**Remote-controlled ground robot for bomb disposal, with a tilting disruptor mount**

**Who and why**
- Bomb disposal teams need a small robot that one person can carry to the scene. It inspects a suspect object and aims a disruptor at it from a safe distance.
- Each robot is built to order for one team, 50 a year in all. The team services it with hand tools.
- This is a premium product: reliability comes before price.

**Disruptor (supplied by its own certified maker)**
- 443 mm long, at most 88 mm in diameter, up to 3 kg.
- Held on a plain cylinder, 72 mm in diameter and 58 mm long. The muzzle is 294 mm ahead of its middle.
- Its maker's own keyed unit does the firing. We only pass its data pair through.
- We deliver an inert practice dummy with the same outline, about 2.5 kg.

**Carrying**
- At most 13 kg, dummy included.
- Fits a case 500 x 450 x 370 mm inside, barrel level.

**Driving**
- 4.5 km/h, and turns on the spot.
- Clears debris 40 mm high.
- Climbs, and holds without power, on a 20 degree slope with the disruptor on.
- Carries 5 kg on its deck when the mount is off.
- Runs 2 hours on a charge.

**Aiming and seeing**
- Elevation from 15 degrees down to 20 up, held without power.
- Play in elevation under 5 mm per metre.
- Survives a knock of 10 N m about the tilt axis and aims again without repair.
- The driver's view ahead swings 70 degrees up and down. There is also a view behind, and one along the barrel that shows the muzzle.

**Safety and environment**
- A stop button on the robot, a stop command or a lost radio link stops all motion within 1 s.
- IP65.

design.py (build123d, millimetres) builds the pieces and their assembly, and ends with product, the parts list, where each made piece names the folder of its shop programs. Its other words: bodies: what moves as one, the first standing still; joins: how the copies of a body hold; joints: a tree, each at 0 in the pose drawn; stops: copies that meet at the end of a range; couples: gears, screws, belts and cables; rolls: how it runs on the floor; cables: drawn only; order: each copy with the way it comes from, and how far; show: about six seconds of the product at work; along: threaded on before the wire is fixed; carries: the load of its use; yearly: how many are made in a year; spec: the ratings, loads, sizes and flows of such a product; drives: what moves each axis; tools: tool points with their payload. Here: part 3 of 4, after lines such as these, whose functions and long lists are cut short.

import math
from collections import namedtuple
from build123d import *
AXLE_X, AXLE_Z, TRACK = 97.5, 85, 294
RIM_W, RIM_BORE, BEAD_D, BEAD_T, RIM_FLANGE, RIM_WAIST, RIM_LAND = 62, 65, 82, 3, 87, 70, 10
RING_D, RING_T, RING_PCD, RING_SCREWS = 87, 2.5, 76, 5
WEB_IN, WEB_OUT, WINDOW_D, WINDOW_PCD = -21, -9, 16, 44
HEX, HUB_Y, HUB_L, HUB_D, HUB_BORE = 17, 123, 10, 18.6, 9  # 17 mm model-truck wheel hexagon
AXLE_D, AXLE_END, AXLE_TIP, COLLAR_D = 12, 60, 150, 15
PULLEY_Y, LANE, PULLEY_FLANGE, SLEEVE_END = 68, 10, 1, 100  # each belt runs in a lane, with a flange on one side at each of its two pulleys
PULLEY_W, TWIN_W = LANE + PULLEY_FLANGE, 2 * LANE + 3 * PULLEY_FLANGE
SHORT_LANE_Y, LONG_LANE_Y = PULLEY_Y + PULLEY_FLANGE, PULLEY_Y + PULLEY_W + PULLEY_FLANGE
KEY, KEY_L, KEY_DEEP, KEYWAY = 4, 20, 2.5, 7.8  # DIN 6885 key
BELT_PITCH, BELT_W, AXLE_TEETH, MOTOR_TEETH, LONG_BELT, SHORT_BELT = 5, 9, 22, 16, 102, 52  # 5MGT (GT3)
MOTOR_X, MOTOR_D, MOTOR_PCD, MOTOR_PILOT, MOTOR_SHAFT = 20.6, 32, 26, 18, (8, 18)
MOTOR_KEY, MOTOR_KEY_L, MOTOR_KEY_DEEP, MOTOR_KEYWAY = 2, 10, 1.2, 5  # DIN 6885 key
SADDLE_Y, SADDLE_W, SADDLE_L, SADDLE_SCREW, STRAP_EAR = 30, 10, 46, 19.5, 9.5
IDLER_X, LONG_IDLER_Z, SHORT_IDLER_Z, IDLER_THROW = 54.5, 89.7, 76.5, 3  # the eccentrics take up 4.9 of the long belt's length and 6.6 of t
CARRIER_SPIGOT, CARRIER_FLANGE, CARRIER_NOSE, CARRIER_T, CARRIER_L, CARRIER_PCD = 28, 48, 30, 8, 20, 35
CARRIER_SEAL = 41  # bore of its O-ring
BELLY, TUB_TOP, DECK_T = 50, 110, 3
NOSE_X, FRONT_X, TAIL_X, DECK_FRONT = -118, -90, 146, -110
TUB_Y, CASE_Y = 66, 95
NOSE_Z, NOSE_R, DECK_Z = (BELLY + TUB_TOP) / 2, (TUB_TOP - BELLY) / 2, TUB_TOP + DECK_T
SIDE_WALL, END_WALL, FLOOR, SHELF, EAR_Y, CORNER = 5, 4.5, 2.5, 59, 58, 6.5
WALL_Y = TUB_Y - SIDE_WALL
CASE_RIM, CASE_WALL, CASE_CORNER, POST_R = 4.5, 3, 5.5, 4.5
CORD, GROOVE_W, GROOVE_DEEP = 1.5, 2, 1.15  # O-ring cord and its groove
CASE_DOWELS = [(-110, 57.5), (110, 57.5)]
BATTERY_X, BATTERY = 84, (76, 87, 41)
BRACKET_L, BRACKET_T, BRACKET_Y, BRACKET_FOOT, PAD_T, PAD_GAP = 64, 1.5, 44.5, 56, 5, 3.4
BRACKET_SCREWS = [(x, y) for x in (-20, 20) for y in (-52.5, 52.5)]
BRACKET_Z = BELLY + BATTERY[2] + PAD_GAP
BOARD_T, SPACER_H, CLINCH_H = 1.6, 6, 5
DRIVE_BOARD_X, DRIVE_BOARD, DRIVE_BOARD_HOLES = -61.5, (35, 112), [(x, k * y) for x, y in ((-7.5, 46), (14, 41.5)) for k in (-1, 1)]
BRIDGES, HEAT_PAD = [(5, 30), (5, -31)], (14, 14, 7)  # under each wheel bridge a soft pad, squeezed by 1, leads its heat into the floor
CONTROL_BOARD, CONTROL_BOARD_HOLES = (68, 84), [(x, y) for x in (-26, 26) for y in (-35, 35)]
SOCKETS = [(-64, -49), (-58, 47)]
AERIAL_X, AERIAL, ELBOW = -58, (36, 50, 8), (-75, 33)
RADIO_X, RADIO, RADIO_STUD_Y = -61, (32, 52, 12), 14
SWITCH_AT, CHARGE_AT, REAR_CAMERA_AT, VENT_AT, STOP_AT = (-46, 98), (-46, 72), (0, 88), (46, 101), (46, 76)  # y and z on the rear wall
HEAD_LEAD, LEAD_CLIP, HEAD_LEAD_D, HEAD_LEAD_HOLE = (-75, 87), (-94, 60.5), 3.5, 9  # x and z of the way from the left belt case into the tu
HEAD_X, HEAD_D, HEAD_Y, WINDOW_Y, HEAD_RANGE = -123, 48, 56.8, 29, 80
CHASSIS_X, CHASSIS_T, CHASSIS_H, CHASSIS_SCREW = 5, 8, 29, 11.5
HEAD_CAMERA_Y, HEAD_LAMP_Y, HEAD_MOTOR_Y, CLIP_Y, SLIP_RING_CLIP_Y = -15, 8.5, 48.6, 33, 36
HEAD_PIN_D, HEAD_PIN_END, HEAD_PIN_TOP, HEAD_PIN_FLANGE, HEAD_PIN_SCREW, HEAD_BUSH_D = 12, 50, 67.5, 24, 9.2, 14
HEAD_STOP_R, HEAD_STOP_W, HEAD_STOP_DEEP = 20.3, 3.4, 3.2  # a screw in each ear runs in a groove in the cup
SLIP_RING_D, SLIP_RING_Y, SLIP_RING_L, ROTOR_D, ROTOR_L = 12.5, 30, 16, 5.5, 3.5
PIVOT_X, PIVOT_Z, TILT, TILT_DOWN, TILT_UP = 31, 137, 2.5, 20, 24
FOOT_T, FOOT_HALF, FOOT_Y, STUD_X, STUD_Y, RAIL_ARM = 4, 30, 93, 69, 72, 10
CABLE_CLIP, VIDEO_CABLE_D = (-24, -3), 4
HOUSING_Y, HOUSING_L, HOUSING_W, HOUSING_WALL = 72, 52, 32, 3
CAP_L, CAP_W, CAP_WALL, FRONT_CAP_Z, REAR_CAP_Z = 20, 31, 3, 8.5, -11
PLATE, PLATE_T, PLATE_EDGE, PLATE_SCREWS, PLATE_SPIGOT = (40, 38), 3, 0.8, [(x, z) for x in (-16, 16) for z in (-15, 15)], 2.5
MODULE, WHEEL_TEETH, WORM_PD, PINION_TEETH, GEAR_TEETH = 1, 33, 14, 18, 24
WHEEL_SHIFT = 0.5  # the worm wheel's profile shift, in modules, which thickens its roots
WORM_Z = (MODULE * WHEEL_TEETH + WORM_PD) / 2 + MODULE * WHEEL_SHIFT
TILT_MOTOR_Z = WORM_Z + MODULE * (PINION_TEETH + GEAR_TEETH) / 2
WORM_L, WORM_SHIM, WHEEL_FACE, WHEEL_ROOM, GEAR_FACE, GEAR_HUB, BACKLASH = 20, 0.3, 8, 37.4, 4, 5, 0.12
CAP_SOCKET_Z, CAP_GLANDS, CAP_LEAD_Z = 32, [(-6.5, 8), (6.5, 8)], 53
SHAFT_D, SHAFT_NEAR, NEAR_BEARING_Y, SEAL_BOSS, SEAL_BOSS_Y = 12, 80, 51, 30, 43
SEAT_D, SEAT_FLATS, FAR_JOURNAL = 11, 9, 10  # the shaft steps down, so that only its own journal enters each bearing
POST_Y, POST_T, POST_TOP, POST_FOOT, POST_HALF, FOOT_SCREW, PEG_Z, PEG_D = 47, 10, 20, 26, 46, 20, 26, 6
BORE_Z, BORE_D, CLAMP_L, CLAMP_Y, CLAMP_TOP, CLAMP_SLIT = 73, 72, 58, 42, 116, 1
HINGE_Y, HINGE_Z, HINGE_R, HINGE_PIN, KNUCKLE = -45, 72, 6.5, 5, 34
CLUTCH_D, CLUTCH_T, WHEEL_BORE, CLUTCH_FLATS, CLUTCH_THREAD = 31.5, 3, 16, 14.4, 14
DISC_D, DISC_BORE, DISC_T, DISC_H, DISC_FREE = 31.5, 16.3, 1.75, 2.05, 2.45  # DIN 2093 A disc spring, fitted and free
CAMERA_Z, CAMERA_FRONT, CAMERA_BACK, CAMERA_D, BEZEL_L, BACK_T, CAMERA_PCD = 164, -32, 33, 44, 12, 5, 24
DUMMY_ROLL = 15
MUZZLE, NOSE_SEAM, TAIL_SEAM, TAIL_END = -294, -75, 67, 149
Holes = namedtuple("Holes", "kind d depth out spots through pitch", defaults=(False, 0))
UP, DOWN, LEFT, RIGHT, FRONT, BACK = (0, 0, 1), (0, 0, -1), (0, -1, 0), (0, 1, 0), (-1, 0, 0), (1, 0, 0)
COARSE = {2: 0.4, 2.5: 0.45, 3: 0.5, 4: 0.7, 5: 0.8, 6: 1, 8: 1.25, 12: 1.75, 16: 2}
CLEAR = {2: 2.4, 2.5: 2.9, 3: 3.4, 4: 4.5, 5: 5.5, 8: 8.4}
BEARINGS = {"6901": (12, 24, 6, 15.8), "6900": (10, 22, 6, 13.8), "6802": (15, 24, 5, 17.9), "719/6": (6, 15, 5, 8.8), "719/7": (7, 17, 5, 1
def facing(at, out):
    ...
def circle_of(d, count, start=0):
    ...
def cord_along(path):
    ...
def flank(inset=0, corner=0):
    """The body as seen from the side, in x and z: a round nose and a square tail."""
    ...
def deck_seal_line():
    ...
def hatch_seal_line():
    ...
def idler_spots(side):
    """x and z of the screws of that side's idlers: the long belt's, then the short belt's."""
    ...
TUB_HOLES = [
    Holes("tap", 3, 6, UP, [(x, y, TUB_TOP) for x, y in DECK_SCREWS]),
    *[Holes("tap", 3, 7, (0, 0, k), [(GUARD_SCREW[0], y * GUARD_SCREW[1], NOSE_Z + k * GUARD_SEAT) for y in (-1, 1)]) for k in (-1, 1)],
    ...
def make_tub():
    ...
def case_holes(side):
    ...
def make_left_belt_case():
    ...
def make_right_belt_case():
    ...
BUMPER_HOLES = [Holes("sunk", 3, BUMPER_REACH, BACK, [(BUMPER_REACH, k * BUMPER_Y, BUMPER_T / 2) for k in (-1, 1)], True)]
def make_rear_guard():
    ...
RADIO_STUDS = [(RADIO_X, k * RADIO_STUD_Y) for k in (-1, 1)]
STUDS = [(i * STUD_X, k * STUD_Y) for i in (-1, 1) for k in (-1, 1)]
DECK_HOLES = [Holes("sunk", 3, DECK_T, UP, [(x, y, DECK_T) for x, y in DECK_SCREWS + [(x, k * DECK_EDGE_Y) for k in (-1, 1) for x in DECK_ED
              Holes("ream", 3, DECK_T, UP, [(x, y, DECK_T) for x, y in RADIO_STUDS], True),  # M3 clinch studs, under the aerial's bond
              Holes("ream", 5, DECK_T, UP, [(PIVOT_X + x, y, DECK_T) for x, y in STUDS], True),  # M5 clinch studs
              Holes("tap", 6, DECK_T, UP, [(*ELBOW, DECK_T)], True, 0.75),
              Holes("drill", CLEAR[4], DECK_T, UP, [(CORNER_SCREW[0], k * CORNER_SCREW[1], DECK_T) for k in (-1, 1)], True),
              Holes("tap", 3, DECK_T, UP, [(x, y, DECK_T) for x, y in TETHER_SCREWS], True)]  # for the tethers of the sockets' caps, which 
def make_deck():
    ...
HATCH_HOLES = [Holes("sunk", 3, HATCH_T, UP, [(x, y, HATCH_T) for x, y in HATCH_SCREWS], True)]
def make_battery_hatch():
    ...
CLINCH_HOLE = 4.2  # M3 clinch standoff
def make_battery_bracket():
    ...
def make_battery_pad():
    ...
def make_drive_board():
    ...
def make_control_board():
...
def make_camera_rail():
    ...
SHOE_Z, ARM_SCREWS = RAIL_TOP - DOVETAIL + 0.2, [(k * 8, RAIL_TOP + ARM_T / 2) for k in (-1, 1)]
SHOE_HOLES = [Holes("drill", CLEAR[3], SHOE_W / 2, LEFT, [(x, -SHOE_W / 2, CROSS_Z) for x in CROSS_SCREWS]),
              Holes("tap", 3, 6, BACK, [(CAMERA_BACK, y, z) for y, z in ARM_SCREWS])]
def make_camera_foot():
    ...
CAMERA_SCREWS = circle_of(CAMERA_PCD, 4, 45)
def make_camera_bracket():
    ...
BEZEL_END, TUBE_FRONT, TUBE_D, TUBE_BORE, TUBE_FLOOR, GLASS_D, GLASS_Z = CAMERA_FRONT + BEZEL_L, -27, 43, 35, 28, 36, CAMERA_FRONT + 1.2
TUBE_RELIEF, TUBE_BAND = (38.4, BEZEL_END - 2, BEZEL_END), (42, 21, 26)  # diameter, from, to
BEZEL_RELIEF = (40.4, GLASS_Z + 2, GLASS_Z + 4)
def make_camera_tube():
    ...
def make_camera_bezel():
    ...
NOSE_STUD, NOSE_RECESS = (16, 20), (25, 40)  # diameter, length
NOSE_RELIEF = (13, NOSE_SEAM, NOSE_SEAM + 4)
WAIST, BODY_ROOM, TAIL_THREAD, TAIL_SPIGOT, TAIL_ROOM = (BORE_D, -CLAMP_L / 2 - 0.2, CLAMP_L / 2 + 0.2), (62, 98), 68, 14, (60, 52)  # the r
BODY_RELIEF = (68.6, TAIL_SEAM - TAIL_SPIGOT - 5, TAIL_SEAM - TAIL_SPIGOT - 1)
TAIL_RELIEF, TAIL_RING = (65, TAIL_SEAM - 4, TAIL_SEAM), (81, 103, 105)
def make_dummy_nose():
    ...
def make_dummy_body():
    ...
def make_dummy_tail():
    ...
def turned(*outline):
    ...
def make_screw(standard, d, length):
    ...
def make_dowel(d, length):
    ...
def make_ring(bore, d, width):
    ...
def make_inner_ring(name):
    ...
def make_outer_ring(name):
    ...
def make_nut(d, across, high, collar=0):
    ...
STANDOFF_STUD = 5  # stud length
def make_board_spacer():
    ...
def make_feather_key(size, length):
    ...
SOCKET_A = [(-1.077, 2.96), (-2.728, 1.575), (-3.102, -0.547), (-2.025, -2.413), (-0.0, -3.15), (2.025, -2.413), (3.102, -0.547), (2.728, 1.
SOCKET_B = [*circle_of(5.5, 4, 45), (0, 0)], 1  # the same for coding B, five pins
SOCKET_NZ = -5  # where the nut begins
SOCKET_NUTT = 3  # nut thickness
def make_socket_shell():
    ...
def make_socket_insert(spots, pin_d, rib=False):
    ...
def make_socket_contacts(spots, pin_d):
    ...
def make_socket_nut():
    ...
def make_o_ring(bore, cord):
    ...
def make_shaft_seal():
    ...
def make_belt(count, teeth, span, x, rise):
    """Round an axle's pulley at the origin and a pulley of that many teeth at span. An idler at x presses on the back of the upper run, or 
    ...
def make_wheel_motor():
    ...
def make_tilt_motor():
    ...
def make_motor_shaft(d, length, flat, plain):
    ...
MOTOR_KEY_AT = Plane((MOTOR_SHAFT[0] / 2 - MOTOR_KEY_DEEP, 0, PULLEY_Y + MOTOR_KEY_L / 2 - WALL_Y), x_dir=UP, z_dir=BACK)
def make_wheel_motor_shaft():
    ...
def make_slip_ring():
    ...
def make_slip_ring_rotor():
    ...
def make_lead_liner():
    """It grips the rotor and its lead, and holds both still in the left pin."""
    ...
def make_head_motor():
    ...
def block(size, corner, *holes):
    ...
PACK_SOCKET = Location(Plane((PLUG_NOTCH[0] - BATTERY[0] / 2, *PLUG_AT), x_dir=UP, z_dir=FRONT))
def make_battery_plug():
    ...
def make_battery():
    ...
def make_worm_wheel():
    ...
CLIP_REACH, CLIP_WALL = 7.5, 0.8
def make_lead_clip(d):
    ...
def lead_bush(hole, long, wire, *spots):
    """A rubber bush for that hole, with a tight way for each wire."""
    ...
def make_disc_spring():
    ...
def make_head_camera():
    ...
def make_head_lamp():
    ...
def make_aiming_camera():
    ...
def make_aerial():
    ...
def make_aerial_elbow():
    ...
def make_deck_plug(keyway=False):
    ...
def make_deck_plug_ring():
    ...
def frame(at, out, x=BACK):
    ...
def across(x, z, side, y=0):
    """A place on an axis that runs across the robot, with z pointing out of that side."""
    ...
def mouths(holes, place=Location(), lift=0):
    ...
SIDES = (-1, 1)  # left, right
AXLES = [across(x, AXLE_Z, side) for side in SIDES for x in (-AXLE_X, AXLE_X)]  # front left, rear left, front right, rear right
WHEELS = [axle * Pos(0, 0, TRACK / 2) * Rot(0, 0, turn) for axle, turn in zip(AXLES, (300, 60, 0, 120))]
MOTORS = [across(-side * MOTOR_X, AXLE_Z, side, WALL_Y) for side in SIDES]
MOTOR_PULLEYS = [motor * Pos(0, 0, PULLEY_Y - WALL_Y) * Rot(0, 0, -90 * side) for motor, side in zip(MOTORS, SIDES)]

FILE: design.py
SADDLES = [Pos(-side * MOTOR_X, -side * SADDLE_Y, AXLE_Z) for side in SIDES]
MOTOR_SHAFTS = [at * Pos(0, 0, WALL_Y - PULLEY_Y) for at in MOTOR_PULLEYS]

IDLER_SCREWS = [across(*idler_spots(side)[k], side, TUB_Y) for k in (0, 1) for side in SIDES]  # of the long belts, then of the short ones
IDLERS = [at * Rot(0, 0, 90 - 90 * side) * Pos(-IDLER_THROW, 0, 0) for at, side in zip(IDLER_SCREWS, 2 * SIDES)]  # in the middle of their travel
IDLER_BEARINGS = [at * Pos(0, 0, base + z) for at, base in zip(IDLERS, (LONG_BASE, LONG_BASE, SHORT_BASE, SHORT_BASE)) for z in (0, IDLER_W)]
BUMPER = Pos(TAIL_X, 0, BELLY)
LEAD_CLIP_AT = across(*LEAD_CLIP, -1, TUB_Y)
HEAD, HEAD_ENDS = Pos(HEAD_X, 0, NOSE_Z), [across(HEAD_X, NOSE_Z, side) for side in SIDES]
HEAD_CLIPS = [HEAD * frame((CHASSIS_X - CLIP_GAP, y, 0), FRONT, UP) for y in (CLIP_Y, -SLIP_RING_CLIP_Y)]
COUPLING = HEAD_ENDS[1] * Rot(0, 0, 270)
GUARD_BARS = [Pos(0, 0, NOSE_Z), Pos(0, 0, NOSE_Z) * Rot(180, 0, 0)]
DECK, HATCH_AT, FOOT = Pos(0, 0, TUB_TOP), Pos(BATTERY_X, 0, BELLY) * Rot(180, 0, 0), Pos(PIVOT_X, 0, DECK_Z)
PIVOT, GEARBOX = Pos(PIVOT_X, 0, PIVOT_Z), Pos(PIVOT_X, -HOUSING_Y, PIVOT_Z)
CABLE_CLIP_AT = FOOT * Pos(*CABLE_CLIP, FOOT_T) * Rot(0, 0, 180)
FRONT_CAP, REAR_CAP, SIDE_PLATE = GEARBOX * frame((-HALF_L, 0, 0), FRONT, LEFT), GEARBOX * frame((HALF_L, 0, 0), BACK, RIGHT), GEARBOX * frame((0, -HALF_W, 0), RIGHT)
WORM_AXIS = GEARBOX * Pos(0, 0, WORM_Z) * Rot(-WHEEL_TEETH * TILT, 0, 0)
PINION_AXIS = GEARBOX * Pos(0, 0, TILT_MOTOR_Z) * Rot((WHEEL_TEETH * TILT * GEAR_TEETH + 180) / PINION_TEETH, 0, 0)
GEARS = [axis * Pos(GEAR_X, 0, 0) * Rot(0, -90, 0) for axis in (PINION_AXIS, WORM_AXIS)]
TILT_MOTOR = Pos(HOUSING_WALL - HALF_L, 0, 0) * Rot(0, -90, 0)
WORM_BEARINGS = [GEARBOX * frame((x, 0, WORM_Z), BACK, UP) for x in (HOUSING_WALL - HALF_L, WORM_END - 5)]
TILTED = PIVOT * Rot(0, TILT, 0)
SHAFT = TILTED * frame((0, 0, 0), RIGHT, UP)
NEAR_BEARING, FAR_BEARING = SHAFT * Pos(0, 0, NEAR_FACE), SHAFT * Pos(0, 0, FAR_BEARING_Y)
LEG_CAPS = [TILTED * frame((0, side * LEG_Y, -SEAT_FLATS / 2), DOWN) for side in SIDES]
CAMERA = TILTED * frame((0, 0, CAMERA_Z), BACK, RIGHT)
DUMMY = TILTED * Pos(0, 0, BORE_Z) * Rot(DUMMY_ROLL, 0, 0) * Rot(0, 90, 0)
MINI_SOCKETS = [CAMERA * Pos(0, 0, CAMERA_BACK + BACK_T), REAR_CAP * Pos(0, CAP_SOCKET_Z, CAP_L)]
LEFT_SOCKET, RIGHT_SOCKET = (Pos(x, y, DECK_Z) for x, y in SOCKETS)
PAYLOAD_WIRES = [(-0.9, 0), (0.9, 0)]
DRIVE_BOARD_Z, CONTROL_BOARD_Z, PLUG_Z = SHELF + SPACER_H, BRACKET_Z + CLINCH_H, -4.5

if __name__ == "__main__":
    axle, key, sleeve, spacer, carrier, hub = make_axle(), make_feather_key(KEY, KEY_L), make_axle_sleeve(), make_pulley_spacer(), make_bearing_carrier(), make_hex_hub()
    rim, ring, tyre, foam = make_rim(), make_bead_ring(), make_tyre(), make_tyre_foam()
    inner, outer = {n: make_inner_ring(n) for n in BEARINGS}, {n: make_outer_ring(n) for n in BEARINGS}
    twin_pulley, axle_pulley, motor_pulley, long_stud, short_stud = make_twin_pulley(), make_axle_pulley(), make_motor_pulley(), make_idler_stud(), make_short_idler_stud()
    long_belt = make_belt(LONG_BELT, AXLE_TEETH, 2 * AXLE_X, AXLE_X - IDLER_X + IDLER_THROW, LONG_IDLER_Z - AXLE_Z)
    short_belt = make_belt(SHORT_BELT, MOTOR_TEETH, AXLE_X - MOTOR_X, AXLE_X - IDLER_X - IDLER_THROW, SHORT_IDLER_Z - AXLE_Z)
    wheel_motor, wheel_shaft, saddle, strap = make_wheel_motor(), make_wheel_motor_shaft(), make_motor_saddle(), make_motor_strap()
    cup, bar, hoop, leg_cap = make_head_cup(), make_guard_bar(), make_guard_hoop(), make_leg_cap()
    case_cord = cord_along(flank(CASE_RIM / 2, CASE_CORNER).wire())
    seal, o_ring, board_spacer = make_shaft_seal(), make_o_ring(CARRIER_SEAL, CORD), make_board_spacer()
    bush = turned((HEAD_PIN_D + 0.04, -6), (HEAD_BUSH_D, -6), (HEAD_BUSH_D, 0), (20, 0), (20, 1), (HEAD_PIN_D + 0.04, 1))
    socket, socket_nut, under_deck = make_socket_shell(), make_socket_nut(), Pos(0, 0, -DECK_T - SOCKET_NZ - SOCKET_NUTT)
    mini_socket = turned((0, -6), (8, -6), (8, 0), (10, 0), (10, 2), (5, 2), (5, -3), (0, -3))
    mini_plug = turned((0, -3), (5, -3), (5, 2), (8, 2), (8, 8), (7, 8), (7, 9), (7.5, 9), (7.5, 12), (5.5, 16), (4.2, 16), (4.2, 12), (0, 12))
    plug_ring, button_3x5 = make_deck_plug_ring(), make_screw("ISO7380", 3, 5)
    thumb_nut, stud = turned((5, 0), (10, 0), (10, 6.5), (20, 6.5), (20, 11.5), (5, 11.5)), turned((0, 0), (5, 0), (5, 15.4), (3.8, 16), (0, 16))
    sunk_3x8, button_3x6, button_2x8, set_screw = make_screw("ISO10642", 3, 8), make_screw("ISO7380", 3, 6), make_screw("ISO7380", 2.5, 8), make_screw("ISO4026", 3, 4)
    sunk_3x14, sink = make_screw("ISO10642", 3, 14), GROOVE_DEEP - CORD / 2
    assembly = Compound(children=[
        Location() * make_tub(),  # Tub-1
        Location() * make_left_belt_case(),  # Left belt case-1
        Location() * make_right_belt_case(),  # Right belt case-1
        *[Pos(0, side * (TUB_Y + sink), 0) * Rot(90, 0, 0) * case_cord for side in SIDES],  # Case seal
        *[across(x, z, side, TUB_Y - 4) * make_dowel(3, 10) for side in SIDES for x, z in CASE_DOWELS],  # Case dowel
        *[at * make_ring(3.1, 6.4, 1) for side in SIDES for at in mouths(case_holes(side)[3])],  # Screw seal
        *[at * make_screw("ISO7380", 3, 35) for side in SIDES for at in mouths(case_holes(side)[3], lift=1)],  # Case screw
        DECK * make_deck(),  # Deck-1
        Pos(0, 0, TUB_TOP - sink) * cord_along(deck_seal_line().wire()),  # Deck seal-1
        *[at * sunk_3x8 for at in mouths(DECK_HOLES[0], DECK)],  # Deck screw
        *[at * make_screw("ISO4762", 3, 5) for at in mouths(DECK_HOLES[-1], DECK)],  # Tether screw
        *[at * make_screw("ISO4762", 4, 8) for at in mouths(DECK_HOLES[-2], DECK)],  # Corner screw
        *[Pos(PIVOT_X + x, y, TUB_TOP) * stud for x, y in STUDS],  # Module stud
        HATCH_AT * make_battery_hatch(),  # Battery hatch-1
        Pos(0, 0, BELLY + sink) * cord_along(hatch_seal_line().wire()),  # Hatch seal-1
        *[at * sunk_3x8 for at in mouths(HATCH_HOLES[0], HATCH_AT)],  # Hatch screw
        Pos(BATTERY_X, 0, BELLY) * make_battery(),  # Battery-1
        Pos(BATTERY_X, 0, BELLY) * PACK_SOCKET * make_battery_plug(),  # Battery plug-1
        Pos(BATTERY_X, 0, SHELF) * make_battery_bracket(),  # Battery bracket-1
        Pos(BATTERY_X, 0, BRACKET_Z - PAD_T) * make_battery_pad(),  # Battery pad-1
        *[Pos(BATTERY_X + x, y, SHELF + BRACKET_T) * button_3x6 for x, y in BRACKET_SCREWS],  # Bracket screw
        *[Pos(BATTERY_X + x, y, BRACKET_Z) * make_ring(3, CLINCH_HOLE, CLINCH_H) for x, y in CONTROL_BOARD_HOLES],  # Clinch standoff
        Pos(BATTERY_X, 0, CONTROL_BOARD_Z) * make_control_board(),  # Control board-1
        *[Pos(BATTERY_X + x, y, CONTROL_BOARD_Z + BOARD_T) * button_3x5 for x, y in CONTROL_BOARD_HOLES],  # Board screw
        *[Pos(DRIVE_BOARD_X + x, y, SHELF) * board_spacer for x, y in DRIVE_BOARD_HOLES],  # Board spacer
        LEAD_CLIP_AT * board_spacer,  # Board spacer-5
        *[Pos(DRIVE_BOARD_X + x, y, SHELF) * block(HEAT_PAD, 1) for x, y in BRIDGES],  # Heat pad
        Pos(DRIVE_BOARD_X, 0, DRIVE_BOARD_Z) * make_drive_board(),  # Drive board-1
        *[Pos(DRIVE_BOARD_X + x, y, DRIVE_BOARD_Z + BOARD_T) * button_3x5 for x, y in DRIVE_BOARD_HOLES],  # Board screw
        Pos(RADIO_X, 0, TUB_TOP - RADIO[2]) * block(RADIO, 2, Holes("drill", CLEAR[3], RADIO[2], UP, [(0, y, RADIO[2]) for _, y in RADIO_STUDS])),  # Radio-1
        *[facing((x, y, DECK_Z), DOWN) * turned((0, 0), (3, 0), (3, 19.6), (2.3, 20), (0, 20)) for x, y in RADIO_STUDS],  # Radio stud
        *[facing((x, y, TUB_TOP - RADIO[2]), DOWN) * make_nut(3, 5.5, 2.4, 1.6) for x, y in RADIO_STUDS],  # Radio nut
        Pos(AERIAL_X, 0, DECK_Z) * make_aerial(),  # Aerial-1
        Pos(*ELBOW, DECK_Z) * Rot(0, 0, -45) * make_aerial_elbow(),  # Aerial elbow-1
        LEFT_SOCKET * socket,  # Tilt socket-1
        LEFT_SOCKET * make_socket_insert(*SOCKET_B, True),  # Tilt socket insert-1
        LEFT_SOCKET * make_socket_contacts(*SOCKET_B),  # Tilt socket contacts-1
        LEFT_SOCKET * under_deck * socket_nut,  # Tilt socket nut-1
        LEFT_SOCKET * Pos(0, 0, PLUG_Z) * make_deck_plug(True),  # Tilt plug-1
        LEFT_SOCKET * Pos(0, 0, PLUG_Z) * plug_ring,  # Tilt plug ring-1
        RIGHT_SOCKET * socket,  # Deck socket-1
        RIGHT_SOCKET * make_socket_insert(*SOCKET_A),  # Socket insert-1
        RIGHT_SOCKET * make_socket_contacts(*SOCKET_A),  # Socket contacts-1
        RIGHT_SOCKET * under_deck * socket_nut,  # Socket nut-1
        RIGHT_SOCKET * Pos(0, 0, PLUG_Z) * make_deck_plug(),  # Deck plug-1
        RIGHT_SOCKET * Pos(0, 0, PLUG_Z) * plug_ring,  # Plug ring-1
        frame((TAIL_X, *STOP_AT), BACK, UP) * turned((0, -19), (14, -19), (14, -7), (16, -7), (16, 0), (22, 0), (22, 3), (18, 3), (18, 9), (30, 9), (30, 14), (24, 17), (0, 18)),  # Stop button-1
        frame((TAIL_X, *CHARGE_AT), BACK, UP) * turned((0, -15), (7, -15), (7, -12), (10, -12), (10, 0), (13, 0), (13, 3), (8, 3), (8, -4), (0, -4)),  # Charge socket-1
        frame((TAIL_X, *CHARGE_AT), BACK, UP) * turned((0, -3), (8, -3), (8, 3), (12, 3), (12, 9), (11, 10), (0, 10)),  # Charge cap-1
        frame((TAIL_X - END_WALL, *SWITCH_AT), BACK, UP) * turned((0, -15), (17, -15), (17, 0), (12, 0), (12, 10), (9, 12), (5, 16), (6, 30), (4, 32), (0, 32)),  # Main switch-1
        frame((TAIL_X, *SWITCH_AT), BACK, UP) * make_nut(12, 14, 2.5),  # Switch nut-1
        frame((TAIL_X, *VENT_AT), BACK, UP) * turned((0, -6), (12, -6), (12, 0), (16, 0), (16, 4), (13, 6), (0, 6)),  # Vent-1
        frame((TAIL_X, *REAR_CAMERA_AT), BACK, UP) * turned((0, -19), (18, -19), (18, -10), (20, -10), (20, 0), (26, 0), (26, 2), (24, 3), (19, 3), (19, 1), (0, 1)),  # Rear camera-1
        frame((TAIL_X + 1, *REAR_CAMERA_AT), BACK, UP) * turned((0, 0), (18.9, 0), (18.9, 1.8), (0, 1.8)),  # Rear camera glass-1
        frame((TAIL_X - END_WALL, *REAR_CAMERA_AT), FRONT, UP) * make_nut(20, 24, 3),  # Camera nut-1
        BUMPER * make_rear_guard(),  # Rear guard-1
        *[at * make_screw("ISO10642", 3, 40) for at in mouths(BUMPER_HOLES[0], BUMPER)],  # Rear guard screw
        *[at * wheel_motor for at in MOTORS],  # Wheel motor
        *[at * wheel_shaft for at in MOTOR_SHAFTS],  # Wheel motor shaft
        *[at * Location(MOTOR_KEY_AT) * make_feather_key(MOTOR_KEY, MOTOR_KEY_L) for at in MOTOR_SHAFTS],  # Motor key
        *[at * Pos(x, y, SIDE_WALL) * make_screw("ISO7380", 3, 10) for at in MOTORS for x, y in circle_of(MOTOR_PCD, 4, 45)],  # Motor screw
        *[at * saddle for at in SADDLES],  # Motor saddle
        *[at * strap for at in SADDLES],  # Motor strap
        *[at * make_screw("ISO4762", 3, 40) for place in SADDLES for at in mouths(STRAP_HOLES[0], place)],  # Strap screw
        *[at * motor_pulley for at in MOTOR_PULLEYS],  # Motor pulley
        *[at * facing((MOTOR_SHAFT[0] / 2 - MOTOR_KEY_DEEP + MOTOR_KEY + 4, 0, PULLEY_W / 2), BACK) * make_screw("ISO4026", 2.5, 4) for at in MOTOR_PULLEYS],  # Pulley set screw
        *[at * axle for at in AXLES],  # Axle
        *[at * frame((AXLE_D / 2 - KEY_DEEP, 0, KEY_Y), BACK, UP) * key for at in AXLES],  # Axle key
        *[at * Pos(0, 0, y) * inner["6901"] for y in (AXLE_END, SLEEVE_END) for at in AXLES],  # Axle bearing inner ring
        *[at * Pos(0, 0, y) * outer["6901"] for y in (AXLE_END, SLEEVE_END) for at in AXLES],  # Axle bearing outer ring
        *[at * Pos(0, 0, PULLEY_Y) * twin_pulley for at in AXLES[1:3]],  # Twin pulley
        *[at * Pos(0, 0, LONG_LANE_Y) * axle_pulley for at in AXLES[::3]],  # Axle pulley
        *[at * Pos(0, 0, PULLEY_Y) * spacer for at in AXLES[::3]],  # Pulley spacer
        *[at * Pos(0, 0, PULLEY_Y + TWIN_W) * sleeve for at in AXLES],  # Axle sleeve
        *[at * Pos(0, 0, SHORT_LANE_Y + LANE / 2) * Rot(0, 0, turn) * Rot(180, 0, 0) * short_belt for at, turn in zip(AXLES[1:3], (180, 0))],  # Motor belt
        *[at * Pos(0, 0, LONG_LANE_Y + LANE / 2) * Rot(0, 0, turn) * long_belt for at, turn in zip(AXLES[::3], (0, 180))],  # Axle belt
        *[at * long_stud for at in IDLERS[:2]],  # Idler stud
        *[at * short_stud for at in IDLERS[2:]],  # Short idler stud
        *[at * inner["6802"] for at in IDLER_BEARINGS],  # Idler bearing inner ring
        *[at * outer["6802"] for at in IDLER_BEARINGS],  # Idler bearing outer ring
        *[at * Pos(0, 0, IDLER_RING_Z) * make_o_ring(IDLER_GROOVE[0] - 0.2, 1) for at in IDLER_SCREWS],  # Idler O-ring
        *[at * Pos(0, 0, IDLER_L) * make_ring(4.1, 7, 1) for at in IDLER_SCREWS],  # Idler screw seal
        *[at * Pos(0, 0, IDLER_L + 1) * make_screw("ISO7380", 4, 40) for at in IDLER_SCREWS],  # Idler screw
        *[at * Pos(0, 0, CASE_Y) * carrier for at in AXLES],  # Bearing carrier
        *[at * Pos(0, 0, CASE_Y + sink) * o_ring for at in AXLES],  # Carrier O-ring
        *[at * Pos(0, 0, CASE_Y + CARRIER_L - 0.5) * Rot(180, 0, 0) * seal for at in AXLES],  # Shaft seal
        *[at * sunk_3x8 for side in SIDES for at in mouths(case_holes(side)[1])],  # Carrier screw
        *[at * Pos(0, 0, HUB_Y) * hub for at in AXLES],  # Hex hub
        *[at * facing((-8, 0, HUB_PIN_Y), BACK) * make_dowel(3, 16) for at in AXLES],  # Hub pin
        *[at * rim for at in WHEELS],  # Rim
        *[at * tyre for at in WHEELS],  # Tyre
        *[at * foam for at in WHEELS],  # Tyre foam
        *[at * Pos(0, 0, z) * ring for at in WHEELS for z in (-RIM_W / 2 - RING_T, RIM_W / 2)],  # Bead ring
        *[at * button_2x8 for wheel in WHEELS for holes in RIM_HOLES[1:] for at in mouths(holes, wheel, RING_T)],  # Ring screw
        *[at * Pos(0, 0, WEB_OUT) * make_ring(8.4, 16, 1.6) for at in WHEELS],  # Wheel washer
        *[at * Pos(0, 0, WEB_OUT + 1.6) * make_nut(8, 13, 6.8, 2.4) for at in WHEELS],  # Wheel nut
        HEAD * make_head_chassis(),  # Head chassis-1
        *[at * cup for at in HEAD_ENDS],  # Head cup
        HEAD_ENDS[0] * make_head_window(),  # Head window-1
        *[at * Pos(0, 0, sum(CUP_GROOVE[1:]) / 2) * o_ring for at in HEAD_ENDS],  # Window O-ring
        *[at * sunk_3x14 for end in HEAD_ENDS for at in mouths(CUP_HOLES[0], end)],  # Cup screw
        *[at * Pos(0, 0, HEAD_Y) * bush for at in HEAD_ENDS],  # Head bush
        HEAD_ENDS[0] * make_head_lead_pin(),  # Head lead pin-1
        HEAD_ENDS[0] * make_lead_liner(),  # Lead liner-1
        HEAD_ENDS[0] * make_slip_ring(),  # Slip ring-1
        HEAD_ENDS[0] * make_slip_ring_rotor(),  # Slip ring rotor-1
        HEAD_ENDS[1] * make_head_pivot_pin(),  # Head pivot pin-1
        *[at * Pos(0, 0, sum(groove[1:]) / 2) * make_o_ring(HEAD_PIN_D - 2, 1) for at in HEAD_ENDS for groove in HEAD_PIN_GROOVES],  # Head O-ring
        *[at * button_3x6 for end in HEAD_ENDS for at in mouths(HEAD_PIN_HOLES[0], end)],  # Pin screw
        *[at * Pos(0, HEAD_STOP_R, TUB_Y) * make_screw("ISO7380", 3, 12) for at in HEAD_ENDS],  # Head stop screw
        LEAD_CLIP_AT * Pos(0, 0, SPACER_H) * make_lead_clip(HEAD_LEAD_D),  # Lead clip-1
        LEAD_CLIP_AT * Pos(0, 0, SPACER_H + 2 * CLIP_WALL) * button_3x5,  # Board screw-9
        mouths(TUB_HOLES[-1])[0] * lead_bush(HEAD_LEAD_HOLE, 7, HEAD_LEAD_D, (0, 0)),  # Head lead grommet-1
        mouths(HEAD_PIN_HOLES[1], HEAD_ENDS[1], -HEAD_PIN_D)[0] * make_dowel(HEAD_DOWEL, HEAD_PIN_D),  # Head dowel-1
        HEAD * frame((CHASSIS_X, HEAD_CAMERA_Y, 0), FRONT, LEFT) * make_head_camera(),  # Head camera-1
        HEAD * frame((CHASSIS_X, HEAD_LAMP_Y, 0), FRONT, LEFT) * make_head_lamp(),  # Head lamp-1
        *[at * make_screw("ISO4762", 2, 12) for at in mouths(CHASSIS_HOLES[3], HEAD)],  # Module screw
        HEAD_ENDS[1] * Pos(0, 0, HEAD_MOTOR_Y) * make_head_motor(),  # Head motor-1
        COUPLING * Pos(0, 0, HEAD_MOTOR_Y) * make_motor_shaft(HEAD_SHAFT_D, COUPLING_TO - HEAD_MOTOR_Y, HEAD_SHAFT_FLAT, 1.5),  # Head motor shaft-1
        COUPLING * make_coupling_hub(),  # Coupling hub-1
        mouths(COUPLING_SCREW, COUPLING)[0] * make_screw("ISO4026", 2.5, 2.5),  # Coupling set screw-1
        COUPLING * make_coupling_slider(),  # Coupling slider-1
        HEAD_CLIPS[0] * make_head_motor_clip(),  # Head motor clip-1
        HEAD_CLIPS[1] * make_slip_ring_clip(),  # Slip ring clip-1
        *[at * make_screw("ISO7380", 2.5, 20) for clip in HEAD_CLIPS for at in mouths(CLIP_HOLES[0], clip)],  # Clip screw
        *[at * bar for at in GUARD_BARS],  # Guard bar
        *[HEAD * Pos(0, y, 0) * hoop for y in HOOP_SPOTS],  # Guard hoop
        *[at * sunk_3x14 for place in GUARD_BARS for at in mouths(GUARD_HOLES[0], place)],  # Guard screw
        FOOT * make_module_foot(),  # Module foot-1
        *[at * make_screw("ISO10642", 4, 10) for at in mouths(FOOT_HOLES[0], FOOT)],  # Foot screw
        *[FOOT * Pos(x, y, FOOT_T) * thumb_nut for x, y in STUDS],  # Thumb nut
        CABLE_CLIP_AT * make_lead_clip(VIDEO_CABLE_D),  # Cable clip-1
        CABLE_CLIP_AT * Pos(0, 0, 2 * CLIP_WALL) * make_screw("ISO4762", 3, 5),  # Cable clip screw-1
        GEARBOX * make_tilt_housing(),  # Tilt housing-1
        FRONT_CAP * make_front_cap(),  # Front cap-1
        REAR_CAP * make_rear_cap(),  # Rear cap-1
        *[at * make_screw("ISO7380", 2.5, 25) for at in mouths(FRONT_CAP_HOLES[0], FRONT_CAP) + mouths(REAR_CAP_HOLES[0], REAR_CAP)],  # Cap screw
        *[at * turned((4, -5), (8, -5), (8, 0), (12, 0), (12, 3), (9.5, 3), (9.5, 4), (11, 4), (11, 11), (8, 14), (4, 14)) for at in mouths(REAR_CAP_HOLES[2], REAR_CAP)],  # Cable gland
        REAR_CAP * Pos(0, CAP_LEAD_Z, CAP_L) * lead_bush(4, 8, 1, *PAYLOAD_WIRES),  # Wire seal-1

        mouths(HOUSING_LEAD_HOLE, GEARBOX)[0] * lead_bush(4, 8, 1.5, (0, 0)),  # Lead bush-1
        SIDE_PLATE * make_side_plate(),  # Side plate-1
        *[SIDE_PLATE * facing((x, y, -PLATE_T), DOWN) * button_2x8 for x, y in PLATE_SCREWS],  # Plate screw
        SIDE_PLATE * Pos(0, 0, PLATE_SPIGOT) * make_sensor_board(),  # Sensor board-1
        *[at * make_screw("ISO4762", 2, 4) for at in mouths(PLATE_HOLES[1], SIDE_PLATE, BOARD_T)],  # Sensor screw
        GEARBOX * Pos(0, 0, TILT_MOTOR_Z) * TILT_MOTOR * make_tilt_motor(),  # Tilt motor-1
        PINION_AXIS * TILT_MOTOR * Rot(0, 0, 90) * make_motor_shaft(4, 12, 1.5, 4),  # Tilt motor shaft-1
        *[at * make_screw("ISO10642", 2.5, 6) for at in mouths(TILT_MOTOR_HOLES, GEARBOX)],  # Tilt motor screw
        GEARS[0] * make_tilt_pinion(),  # Tilt pinion-1
        GEARS[1] * make_tilt_gear(),  # Tilt gear-1
        *[at * facing((0, flat + 4, SET_SCREW_Z), RIGHT) * set_screw for at, flat in zip(GEARS, (1.5, WORM_FLAT[0]))],  # Gear set screw
        WORM_AXIS * Rot(0, 90, 0) * make_worm(),  # Worm-1
        WORM_BEARINGS[0] * inner["719/6"],  # Front worm bearing inner ring-1
        WORM_BEARINGS[0] * outer["719/6"],  # Front worm bearing outer ring-1
        WORM_BEARINGS[1] * inner["719/7"],  # Worm bearing inner ring-1
        WORM_BEARINGS[1] * outer["719/7"],  # Worm bearing outer ring-1
        WORM_BEARINGS[1] * Pos(0, 0, 5) * make_ring(11, 16.9, WORM_SHIM),  # Worm shim-1
        SHAFT * Pos(0, 0, -HOUSING_Y) * Rot(0, 0, 90) * make_worm_wheel(),  # Worm wheel-1
        SHAFT * make_tilt_shaft(),  # Tilt shaft-1
        SHAFT * Pos(0, 0, CLUTCH_Y) * make_clutch_plate(),  # Clutch plate-1
        SHAFT * Pos(0, 0, CLUTCH_Y + CLUTCH_T) * make_disc_spring(),  # Disc spring-1
        SHAFT * make_clutch_nut(),  # Clutch nut-1
        SHAFT * facing((0, CLUTCH_THREAD / 2 + 4, NUT_Y + NUT_T / 2), RIGHT) * set_screw,  # Nut set screw-1
        SHAFT * Pos(0, 0, SHAFT_THREAD) * make_ring(SHAFT_D, 18, SHAFT_SHIM),  # Shaft shim-1
        SHAFT * Pos(0, 0, MAGNET_SUNK - MAGNET_T - SHAFT_NEAR) * turned((0, 0), (6, 0), (6, MAGNET_T), (0, MAGNET_T)),  # Sensor magnet-1
        NEAR_BEARING * inner["6901"],  # Tilt bearing inner ring-1
        NEAR_BEARING * outer["6901"],  # Tilt bearing outer ring-1
        GEARBOX * frame((0, BOSS_END, 0), LEFT) * seal,  # Shaft seal-5
        FAR_BEARING * inner["6900"],  # Far bearing inner ring-1
        FAR_BEARING * outer["6900"],  # Far bearing outer ring-1
        SHAFT * Pos(0, 0, SHAFT_FAR) * make_ring(5.3, 15, 1.2),  # End washer-1
        SHAFT * Pos(0, 0, SHAFT_FAR + 1.2) * make_screw("ISO4762", 5, 10),  # End screw-1
        PIVOT * make_far_post(),  # Far post-1
        *[at * make_dowel(PEG_D, 24) for at in mouths(POST_HOLES[2], PIVOT, -24)],  # Stop peg
        TILTED * make_cradle(),  # Cradle-1
        *[at * leg_cap for at in LEG_CAPS],  # Leg cap
        *[at * make_screw("ISO10642", 4, 16) for cap in LEG_CAPS for at in mouths(LEG_CAP_HOLES[0], cap)],  # Leg screw
        TILTED * make_clamp_cap(),  # Clamp cap-1
        TILTED * facing((-27.5, HINGE_Y, HINGE_Z), BACK) * make_dowel(HINGE_PIN, 55),  # Hinge pin-1
        *[at * make_screw("ISO4762", 5, 25) for at in mouths(CLAMP_CAP_HOLES[2], TILTED)],  # Clamp screw
        DUMMY * make_dummy_nose(),  # Dummy nose-1
        DUMMY * make_dummy_body(),  # Dummy body-1
        DUMMY * make_dummy_tail(),  # Dummy tail-1
        TILTED * make_camera_rail(),  # Camera rail-1
        *[at * make_screw("ISO4762", 4, 12) for at in mouths(RAIL_HOLES[1], TILTED)],  # Rail screw
        TILTED * make_camera_foot(),  # Camera foot-1
        *[at * make_screw("ISO4762", 3, 12) for at in mouths(SHOE_HOLES[0], TILTED)],  # Cross screw
        CAMERA * Pos(0, 0, CAMERA_BACK) * make_camera_bracket(),  # Camera bracket-1
        *[MINI_SOCKETS[0] * Pos(y, z - CAMERA_Z) * make_screw("ISO7380", 3, 10) for y, z in ARM_SCREWS],  # Arm screw
        *[MINI_SOCKETS[0] * Pos(x, y) * make_screw("ISO7380", 3, 14) for x, y in CAMERA_SCREWS],  # Camera screw
        CAMERA * make_camera_tube(),  # Camera tube-1
        CAMERA * make_camera_bezel(),  # Camera bezel-1
        CAMERA * Pos(0, 0, GLASS_Z) * turned((0, 0), (GLASS_D, 0), (GLASS_D, 2), (0, 2)),  # Camera glass-1
        CAMERA * Pos(0, 0, TUBE_FLOOR) * Rot(180, 0, 0) * make_aiming_camera(),  # Aiming camera-1
        *[at * mini_socket for at in MINI_SOCKETS],  # Camera socket
        *[at * mini_plug for at in MINI_SOCKETS],  # Camera plug
    ])


# ================================================================ Product
def copies(name, *numbers):
    return [f"{name}-{k}" for k in numbers]


def run(name, first, last):
    return copies(name, *range(first, last + 1))


def made(name, material="aluminium 6061-T6", finish="black anodised", **more):
    return {name: {"folder": name.lower().replace(" ", "_"), "material": material, "finish": finish, **more}}


def bought(name, what, finish="stainless steel", material=None, grams=None, **more):
    return {name: {"bought": what, "finish": finish, **({"material": material} if material else {}), **({"grams": grams} if grams else {}), **more}}


def thread(male, d, start, end, pitch=0, at=(0, 0)):
    return {"male": male, "d": d, "pitch": pitch or COARSE[d], "from": [*at, start], "to": [*at, end]}


def put(names, way=None, travel=40, **more):
    return {"put": [names] if isinstance(names, str) else names, **({"from": list(way), "travel": travel} if way else {}), **more}


def group(name, *steps):
    return {"group": name, "steps": list(steps)}


def rings(name, k):
    return [f"{name} inner ring-{k}", f"{name} outer ring-{k}"]


def hinge(name, at, axis, on="body", **more):
    return {"name": name, "type": "hinge", "on": on, "moves": name, "at": list(at), "axis": list(axis), **more}


def cable(d, finish, *points):
    """Through points (x, y, z) on the body, or (x, y, z, name of another body); each heads from the one before it to the one after."""
    spots = [Vector(*p[:3]) for p in points]
    ways = [(spots[min(k + 1, len(spots) - 1)] - spots[k]).normalized() + (spots[k] - spots[max(k - 1, 0)]).normalized() if 0 < k < len(spots) - 1 else spots[k + (k == 0)] - spots[k - (k > 0)] for k in range(len(spots))]
    return {"d": d, "finish": finish, "through": [[p[3] if len(p) > 3 else "body", list(p[:3]), list(way.normalized())] for p, way in zip(points, ways)]}


def on_mount(x, y, z):
    return (*(TILTED * Pos(x, y, z)).position, "tilt")


def in_head(x, y, z):
    return (*(HEAD * Pos(x, y, z)).position, "head")


def idler_steps(k, stud, out):
    """An idler goes in behind its slack belt. Its screw stays loose until the belt case is on."""
    return [group(f"idler {k}", put(stud), put(rings("Idler bearing", 2 * k - 1), out), put(rings("Idler bearing", 2 * k), out), put(f"Idler O-ring-{k}", out, 12)), put(f"@idler {k}", out),
            put(f"Idler screw seal-{k}", out), put(f"Idler screw-{k}", out, 50)]


def axle_group(a, out, back, *pulley):
    """Both bearings are pressed onto the axle at the bench, with the anvil under its other end. Their outer rings then slide into tub and carrier by hand."""
    return group(f"axle {a}", put(f"Axle-{a}"), put(rings("Axle bearing", a), back), put(f"Axle key-{a}", BACK, 10), *[put(name, out, 90) for name in pulley],
                 put(f"Axle sleeve-{a}", out, 70), put(rings("Axle bearing", a + 4), out, 60))


def side_steps(k):
    """One side's running gear, from the motor outward."""
    out, back, (front, rear) = (0, SIDES[k - 1], 0), (0, -SIDES[k - 1], 0), (2 * k - 1, 2 * k)
    case = ("Left", "Right")[k - 1] + " belt case-1"
    driven, belted = (rear, front) if k == 1 else (front, rear)
    # Each belt slides on with its axle, over the open end of the pulley that is there.
    steps = [put(copies("Case dowel", front, rear), out), put(f"Motor key-{k}", UP, 10), put(f"Motor pulley-{k}", out), put(f"Pulley set screw-{k}", UP, 12),
             axle_group(driven, out, back, f"Twin pulley-{k}"), group(f"short belt {k}", put(f"@axle {driven}"), put(f"Motor belt-{k}", back, 25)), put(f"@short belt {k}", out, 90),
             *idler_steps(k + 2, f"Short idler stud-{k}", out),
             axle_group(belted, out, back, f"Pulley spacer-{k}", f"Axle pulley-{k}"), group(f"long belt {k}", put(f"@axle {belted}"), put(f"Axle belt-{k}", back, 35)), put(f"@long belt {k}", out, 100),
             *idler_steps(k, f"Idler stud-{k}", out)]
    inside = [put(case), put(f"Case seal-{k}", back)]
    for a in (front, rear):
        inside += [group(f"carrier {a}", put(f"Bearing carrier-{a}"), put(f"Shaft seal-{a}", out), put(f"Carrier O-ring-{a}", back)),
                   put(f"@carrier {a}", out), put(run("Carrier screw", 4 * a - 3, 4 * a), back)]
    return steps + [group(f"case {k}", *inside), put(f"@case {k}", out, 95), put(run("Screw seal", 5 * k - 4, 5 * k), out), put(run("Case screw", 5 * k - 4, 5 * k), out)]


def wheel_steps(a):
    out, back = (0, SIDES[a > 2], 0), (0, -SIDES[a > 2], 0)
    return [put(f"Hex hub-{a}", out), put(f"Hub pin-{a}", BACK, 20),
            group(f"wheel {a}", put(f"Rim-{a}"), put([f"Tyre-{a}", f"Tyre foam-{a}"], out, 90), put(f"Bead ring-{2 * a - 1}", back), put(run("Ring screw", 10 * a - 9, 10 * a - 5), back),
                  put(f"Bead ring-{2 * a}", out), put(run("Ring screw", 10 * a - 4, 10 * a), out)),
            put(f"@wheel {a}", out, 70), put(f"Wheel washer-{a}", out, 60), put(f"Wheel nut-{a}", out, 60)]


def heading(place, way=UP):
    return tuple((place * Pos(*way)).position - place.position)


WHEEL_NAMES = ["front left wheel", "rear left wheel", "front right wheel", "rear right wheel"]
AHEAD, ASTERN, ABOVE, BELOW = (heading(TILTED, way) for way in (FRONT, BACK, UP, DOWN))
GEARMOTOR = "planetary gear motor 32 mm, 24 V 60 W, 28:1, 215 rpm, 1.9 N m, keyed ball-bearing shaft for 300 N, encoder, spring brake 0.05 N m 24 V 2 W"
TILT_GEARMOTOR = "planetary gear motor 22 mm, 12 V 6 W, 84:1, 90 rpm, 0.25 N m, ball-bearing shaft for 50 N"
HEAD_GEARMOTOR = "micro metal gear motor N20, 12 V, 30 rpm, 0.06 N m, encoder"
PANEL_SOCKET = "circular connector M12 A, 12 pins, panel, front mount, 30 V, 1.5 A"
TILT_SOCKET = "circular connector M12 B, 5 pins, panel, front mount, 60 V, 4 A"
DECK_PLUG, TILT_PLUG = "moulded cable plug M12 A, 12 pins, straight, 30 V, 1.5 A", "moulded cable plug M12 B, 5 pins, straight, 60 V, 4 A"
SOCKET_THREADS = [thread(True, 16, -15, 0, 1.5), thread(False, 12, -5, 4, 1)]
SLIP_RING = "capsule slip ring 12.5 x 19.5, 12 ways, gold contacts, 1.5 A, with leads"
REAR_CAMERA = "sealed flush camera with LED ring, M20 x 1, 12 V 1.5 W"
HEAD_MOTOR_WAY = [(-SLIP_RING_Y, 2.5), (-27, 5.5), (-25.8, 10.5), (-20, 14), (8, 14), (16, 12), (19, 6)]  # y and z of its leads, over camera and lamp
IDLER_NAMES = ["left idler", "right idler", "left motor idler", "right motor idler"]
BRIGHT, RUBBER = "aluminium", "black rubber"

product = {
    "name": "Mini EOD ground robot with disruptor mount",
    "yearly": 50,
    "pieces": {
        **{name: piece for each in ("Tub", "Left belt case", "Right belt case", "Deck", "Battery hatch", "Bearing carrier", "Bead ring", "Head cup", "Guard bar", "Module foot", "Tilt housing", "Front cap", "Rear cap",
                                    "Side plate", "Far post", "Cradle", "Clamp cap", "Camera rail", "Camera foot", "Camera bracket", "Head chassis", "Leg cap", "Rear guard") for name, piece in made(each).items()},
        **{name: piece for each in ("Motor saddle", "Motor strap", "Axle sleeve", "Pulley spacer", "Hex hub") for name, piece in made(each, finish=BRIGHT).items()},
        **{name: piece for each in ("Idler stud", "Short idler stud") for name, piece in made(each, "aluminium 7075-T6", BRIGHT).items()},
        **{name: piece for each in ("Twin pulley", "Axle pulley", "Motor pulley") for name, piece in made(each, finish="grey anodised").items()},
        **{name: piece for each in ("Axle", "Head pivot pin", "Head lead pin", "Worm") for name, piece in made(each, "stainless steel 303", "stainless steel").items()},
        **{name: piece for each in ("Drive board", "Control board", "Sensor board") for name, piece in made(each, "FR4", "green plastic").items()},
        **made("Battery bracket", "aluminium 5052-H32", BRIGHT), **made("Battery pad", "foam", "dark grey foam"),
        **{name: piece for each in ("Rim", "Head motor clip", "Slip ring clip", "Coupling slider") for name, piece in made(each, "acetal (POM)", "black plastic").items()},
        **made("Head window", "acrylic", "clear"), **made("Coupling hub", "brass C360", "brass"),
        **made("Guard hoop", "stainless steel 304", "black paint"),
        **made("Tilt pinion", "brass C360", "brass"), **made("Tilt gear", "brass C360", "brass"), **made("Clutch plate", "stainless steel 304", "stainless steel"),
        **made("Tilt shaft", "stainless steel 303", "stainless steel", threads=[thread(True, CLUTCH_THREAD, SHAFT_RELIEF[2], SHAFT_THREAD, 1)]),
        **made("Clutch nut", "brass C360", "brass", threads=[thread(False, CLUTCH_THREAD, NUT_Y, NUT_END, 1)]),
        **made("Camera tube", threads=[thread(True, 40, TUBE_FRONT, TUBE_RELIEF[1], 1)]), **made("Camera bezel", threads=[thread(False, 40, BEZEL_RELIEF[2], BEZEL_END, 1)]),
        **made("Dummy nose", finish=BRIGHT, threads=[thread(True, 16, NOSE_RELIEF[2], NOSE_SEAM + NOSE_STUD[1])]),
        **made("Dummy body", finish=BRIGHT, threads=[thread(False, 16, NOSE_SEAM, NOSE_SEAM + 23), thread(False, TAIL_THREAD, BODY_RELIEF[2], TAIL_SEAM, 2)]),
        **made("Dummy tail", finish=BRIGHT, threads=[thread(True, TAIL_THREAD, TAIL_SEAM - TAIL_SPIGOT, TAIL_RELIEF[1], 2)]),
        **{name: piece for each, size in {
            "Case screw": "ISO7380 M3x35", "Deck screw": "ISO10642 M3x8", "Hatch screw": "ISO10642 M3x8", "Carrier screw": "ISO10642 M3x8", "Bracket screw": "ISO7380 M3x6", "Board screw": "ISO7380 M3x5",
            "Motor screw": "ISO7380 M3x10", "Strap screw": "ISO4762 M3x40", "Pulley set screw": "ISO4026 M2.5x4", "Idler screw": "ISO7380 M4x40", "Ring screw": "ISO7380 M2.5x8", "Wheel washer": "ISO7089 M8",
            "Wheel nut": "ISO7040 M8", "Cup screw": "ISO10642 M3x14", "Pin screw": "ISO7380 M3x6", "Module screw": "ISO4762 M2x12", "Clip screw": "ISO7380 M2.5x20", "Guard screw": "ISO10642 M3x14",
            "Foot screw": "ISO10642 M4x10", "Cap screw": "ISO7380 M2.5x25", "Plate screw": "ISO7380 M2.5x8", "Sensor screw": "ISO4762 M2x4", "Tilt motor screw": "ISO10642 M2.5x6", "Gear set screw": "ISO4026 M3x4",
            "End screw": "ISO4762 M5x10", "Clamp screw": "ISO4762 M5x25", "Rail screw": "ISO4762 M4x12", "Cross screw": "ISO4762 M3x12", "Arm screw": "ISO7380 M3x10", "Camera screw": "ISO7380 M3x14",
            "Head stop screw": "ISO7380 M3x12", "Tether screw": "ISO4762 M3x5", "Leg screw": "ISO10642 M4x16", "Corner screw": "ISO4762 M4x8", "Rear guard screw": "ISO10642 M3x40",
            "Cable clip screw": "ISO4762 M3x5", "Coupling set screw": "ISO4026 M2.5x2.5",
            "Case dowel": "ISO2338 3x10", "Hub pin": "ISO2338 3x16", "Head dowel": "ISO2338 2x12", "Hinge pin": "ISO2338 5x55",
            "Module stud": "STUD M5x16", "Radio stud": "STUD M3x20", "Radio nut": "ISO10511 M3", "Clinch standoff": "STANDOFF M3x5",
            "Sensor magnet": "MAGNET 6x2.5",  # magnetised across its diameter
            "Axle bearing inner ring": "BEARING 6901", "Axle bearing outer ring": "BEARING 6901", "Tilt bearing inner ring": "BEARING 6901", "Tilt bearing outer ring": "BEARING 6901",
            "Far bearing inner ring": "BEARING 6900", "Far bearing outer ring": "BEARING 6900", "Idler bearing inner ring": "BEARING 6802", "Idler bearing outer ring": "BEARING 6802",  # stainless, with two rubber seals (2RS)
        }.items() for name, piece in bought(each, size).items()},
        **{name: piece for each, size, grams in (("Front worm bearing", "719/6, 6 x 15 x 5", 1.3), ("Worm bearing", "719/7, 7 x 17 x 5", 1.6)) for part, share in (("inner", 1), ("outer", 2))
           for name, piece in bought(f"{each} {part} ring", f"angular contact ball bearing {size}, 25 degrees", "steel", "bearing steel 100Cr6", grams * share).items()},
        **bought("Worm wheel", f"throated worm wheel, module 1, {WHEEL_TEETH} teeth, profile shift +{WHEEL_SHIFT}, for a 14 mm right-hand worm, drawn phosphor bronze CuSn8 R450, bore 16 H7, faces ground", "bronze", "phosphor bronze", 50),
        **bought("Thumb nut", "DIN466 M5", "blackened steel"), **bought("End washer", "large washer ISO 7093 M5, 5.3 x 15 x 1.2", material="stainless steel 304", grams=1.4),
        **bought("Idler O-ring", "O-ring 6 x 1, NBR 70 Shore A, greased", RUBBER, "rubber NBR", 0.02), **bought("Idler screw seal", "bonded seal 4.1 x 7 x 1, nitrile lip", "blackened steel", "steel", 0.2),
        **bought("Nut set screw", "brass-tipped socket set screw M3 x 4", material="stainless steel 304", grams=0.2, threads=[thread(True, 3, 0, -4)]),
        **bought("Shaft shim", "shim ring 12 x 18 x 0.5, DIN 988", "steel", "steel strip, cold rolled", 0.55),
        **bought("Stop peg", "hardened dowel pin 6 m6 x 24, stainless, ISO 8734", material="hardened stainless steel 420", grams=5.3),
        **bought("Disc spring", f"disc spring 31.5 x 16.3 x 1.75, DIN 2093 series A, {DISC_FREE} high when free, 3000 N at {DISC_H}", "blackened steel", "spring steel 51CrV4", 7.8),
        **bought("Heat pad", "self-adhesive thermal gap pad 14 x 14 x 7, soft, 5 W/m K", "light blue rubber", "silicone rubber", 4),
        **bought("Worm shim", "shim ring 11 x 17 x 0.3, DIN 988, chosen for no end play", "steel", "steel strip, cold rolled", 0.3),
        **bought("Screw seal", "bonded seal 3.1 x 6.4 x 1, nitrile lip", "blackened steel", "steel", 0.15),
        **bought("Axle key", "parallel key DIN6885 A 4 x 4 x 20, steel C45", "bright steel", "steel C45", 2.4),
        **bought("Motor key", "parallel key DIN6885 A 2 x 2 x 10, steel C45", "bright steel", "steel C45", 0.3),
        **bought("Board spacer", "male-female hexagon standoff M3 x 6 + 5, 5.5 across flats, brass", "brass", "brass", 1.35, threads=[thread(True, 3, -0.75, -STANDOFF_STUD), thread(False, 3, SPACER_H, 1.5)]),
        **bought("Carrier O-ring", "ORING 41x1.5", RUBBER), **bought("Window O-ring", "ORING 41x1.5", RUBBER),
        **bought("Head O-ring", "O-ring 10 x 1, NBR 50 Shore A, greased", RUBBER, "rubber NBR", 0.03), **bought("Shaft seal", "rotary shaft seal 12 x 22 x 7, type A, nbr", RUBBER, "rubber", 4.1),
        **bought("Case seal", "O-ring 208 x 1.5, NBR", RUBBER, "rubber NBR", 1.5), **bought("Deck seal", "O-ring 230 x 1.5, NBR", RUBBER, "rubber NBR", 1.6), **bought("Hatch seal", "O-ring 120 x 1.5, NBR", RUBBER, "rubber NBR", 0.9),
        **bought("Head bush", "flanged plain bush 12 x 14 x 7, flange 20, plastic", "dark grey plastic", "acetal (POM)", 0.7),
        **bought("Tyre", "model-truck pin tyre 170 x 96 with foam insert", RUBBER, "rubber NR", 190), **bought("Tyre foam", "model-truck pin tyre 170 x 96 with foam insert", "dark grey foam", "foam", 35),
        **bought("Axle belt", "timing belt GT3 5MGT, 5 mm pitch, 9 wide, endless, 510 long, 102 teeth", RUBBER, "rubber", 15, flexible=True),
        **bought("Motor belt", "timing belt GT3 5MGT, 5 mm pitch, 9 wide, endless, 260 long, 52 teeth", RUBBER, "rubber", 8, flexible=True),
        **bought("Wheel motor", GEARMOTOR, "steel", "steel", 440, threads=[thread(False, 3, 0, -6, at=at) for at in circle_of(MOTOR_PCD, 4, 45)]), **bought("Wheel motor shaft", GEARMOTOR, "steel", "steel C45", 8.5),
        **bought("Tilt motor", TILT_GEARMOTOR, "steel", "steel", 80, threads=[thread(False, 2.5, 0, -4, at=at) for at in circle_of(17, 4, 45)]), **bought("Tilt motor shaft", TILT_GEARMOTOR, "steel", "steel C45", 2),
        **bought("Head motor", HEAD_GEARMOTOR, "steel", "steel", 12), **bought("Head motor shaft", HEAD_GEARMOTOR, "steel", "steel C45", 0.7),
        **bought("Battery", "lithium-ion battery pack 7S1P 21700, 25.2 V 4.5 Ah, 20 A, with protection board, thermistor and XT30 socket", "#1f4f9c plastic", "lithium-ion cells in PVC", 540),
        **bought("Battery plug", "keyed two-pin plug XT30, 15 A", "yellow plastic", "PA6 and brass", 1),
        **bought("Radio", "radio data link and video transmitter module 2.4 GHz, 12 V 3 W", BRIGHT, "aluminium", 35),
        **bought("Aerial", "low-profile patch aerial 2.4 GHz, self-adhesive", "black plastic", "ASA", 15),
        **bought("Aerial elbow", "sealed coaxial bulkhead elbow, M6 x 0.75", "nickel", "brass", 5, threads=[thread(True, 6, 0, -7, 0.75)]),
        **bought("Deck socket", PANEL_SOCKET, "nickel", "brass, nickel plated", 18, threads=SOCKET_THREADS), **bought("Tilt socket", TILT_SOCKET, "nickel", "brass, nickel plated", 18, threads=SOCKET_THREADS),
        **bought("Socket insert", PANEL_SOCKET, "black plastic", "pa66", 2), **bought("Socket contacts", PANEL_SOCKET, "gold", "brass, gold plated", 1.58),
        **bought("Tilt socket insert", TILT_SOCKET, "black plastic", "pa66", 2), **bought("Tilt socket contacts", TILT_SOCKET, "gold", "brass, gold plated", 0.96),
        **bought("Socket nut", PANEL_SOCKET, "nickel", "brass, nickel plated", 2.8, threads=[thread(False, 16, -5, -2, 1.5)]),
        **bought("Tilt socket nut", TILT_SOCKET, "nickel", "brass, nickel plated", 2.8, threads=[thread(False, 16, -5, -2, 1.5)]),
        **bought("Deck plug", DECK_PLUG, "black plastic", "TPU", 9), **bought("Plug ring", DECK_PLUG, "nickel", "brass, nickel plated", 12, threads=[thread(True, 12, 0, 8.5, 1)]),
        **bought("Tilt plug", TILT_PLUG, "black plastic", "TPU", 9), **bought("Tilt plug ring", TILT_PLUG, "nickel", "brass, nickel plated", 12, threads=[thread(True, 12, 0, 8.5, 1)]),
        **bought("Charge socket", "circular connector M8 A, 3 pins, panel, front mount, 60 V, 3 A, IP67", "nickel", "brass, nickel plated", 6, threads=[thread(True, 10, 0, -12, 0.75), thread(False, 8, 3, -4, 1)]),
        **bought("Charge cap", "sealing screw cap for an M8 socket, IP67", "black plastic", "PA6", 1, threads=[thread(True, 8, -3, 3, 1)]),
        **bought("Stop button", "emergency stop button M16 x 1, short body, 30 mm head, twist to release, two opening contacts, 30 V 1 A, IP67", "red plastic", "PA6 and brass", 15, threads=[thread(True, 16, 0, -7, 1)]),
        **bought("Camera socket", "miniature circular panel socket, 4 pins, 30 V 1 A, M8 x 0.75, IP67", "nickel", "brass, nickel plated", 2.5, threads=[thread(True, 8, 0, -6, 0.75), thread(False, 5, 2, -3, 0.5)]),
        **bought("Camera plug", "miniature circular cable plug M5, 4 pins, 30 V 1 A, IP67", "blackened steel", "brass, black chrome", 3, threads=[thread(True, 5, -3, 2, 0.5)]),
        **bought("Cable gland", "miniature cable gland M8 x 1, cable 3 to 5 mm, IP68", "nickel", "brass, nickel plated", 5, threads=[thread(True, 8, 0, -5, 1)]),
        **bought("Lead bush", "push-in sealing bush for a 4 mm hole, cable 1.5 mm", RUBBER, "rubber", 0.1), **bought("Wire seal", "push-in wire seal for a 4 mm hole, two wires of 1 mm, IP67", RUBBER, "silicone rubber", 0.1),
        **bought("Lead liner", "split flanged rubber cable sleeve for an 8 mm hole, 22 long, cable 3.5 mm", RUBBER, "rubber", 1.1),
        **bought("Slip ring", SLIP_RING, "black plastic", "PBT and brass", 6), **bought("Slip ring rotor", SLIP_RING, "black plastic", "PBT and brass", 1),
        **bought("Cable clip", "nylon P-clip for cable 4 mm, 8 wide, M3", "black plastic", "PA6", 0.3),
        **bought("Head lead grommet", "split push-in grommet for a 9 mm hole, cable 3.5 mm", RUBBER, "rubber", 0.6), **bought("Lead clip", "nylon P-clip for cable 3.5 mm, 8 wide, M3", "black plastic", "PA6", 0.3),
        **bought("Main switch", "sealed toggle switch M12 with boot, on-off, 30 V 15 A", RUBBER, "PA6 and brass", 18, threads=[thread(True, 12, 0, 10, 1)]),
        **bought("Switch nut", "panel nut M12 x 1", "nickel", "brass, nickel plated", 1.3, threads=[thread(False, 12, 0, 2.5, 1)]),
        **bought("Vent", "membrane vent plug M12 x 1, IP67", "black plastic", "PA6", 2, threads=[thread(True, 12, 0, -6, 1)]),
        **bought("Rear camera", REAR_CAMERA, "black paint", "aluminium", 16, threads=[thread(True, 20, 0, -10, 1)]), **bought("Rear camera glass", REAR_CAMERA, "clear", "glass", 1.3),
        **bought("Camera nut", "panel nut M20 x 1, 24 across flats", "nickel", "brass, nickel plated", 4.7, threads=[thread(False, 20, 0, 3, 1)]),
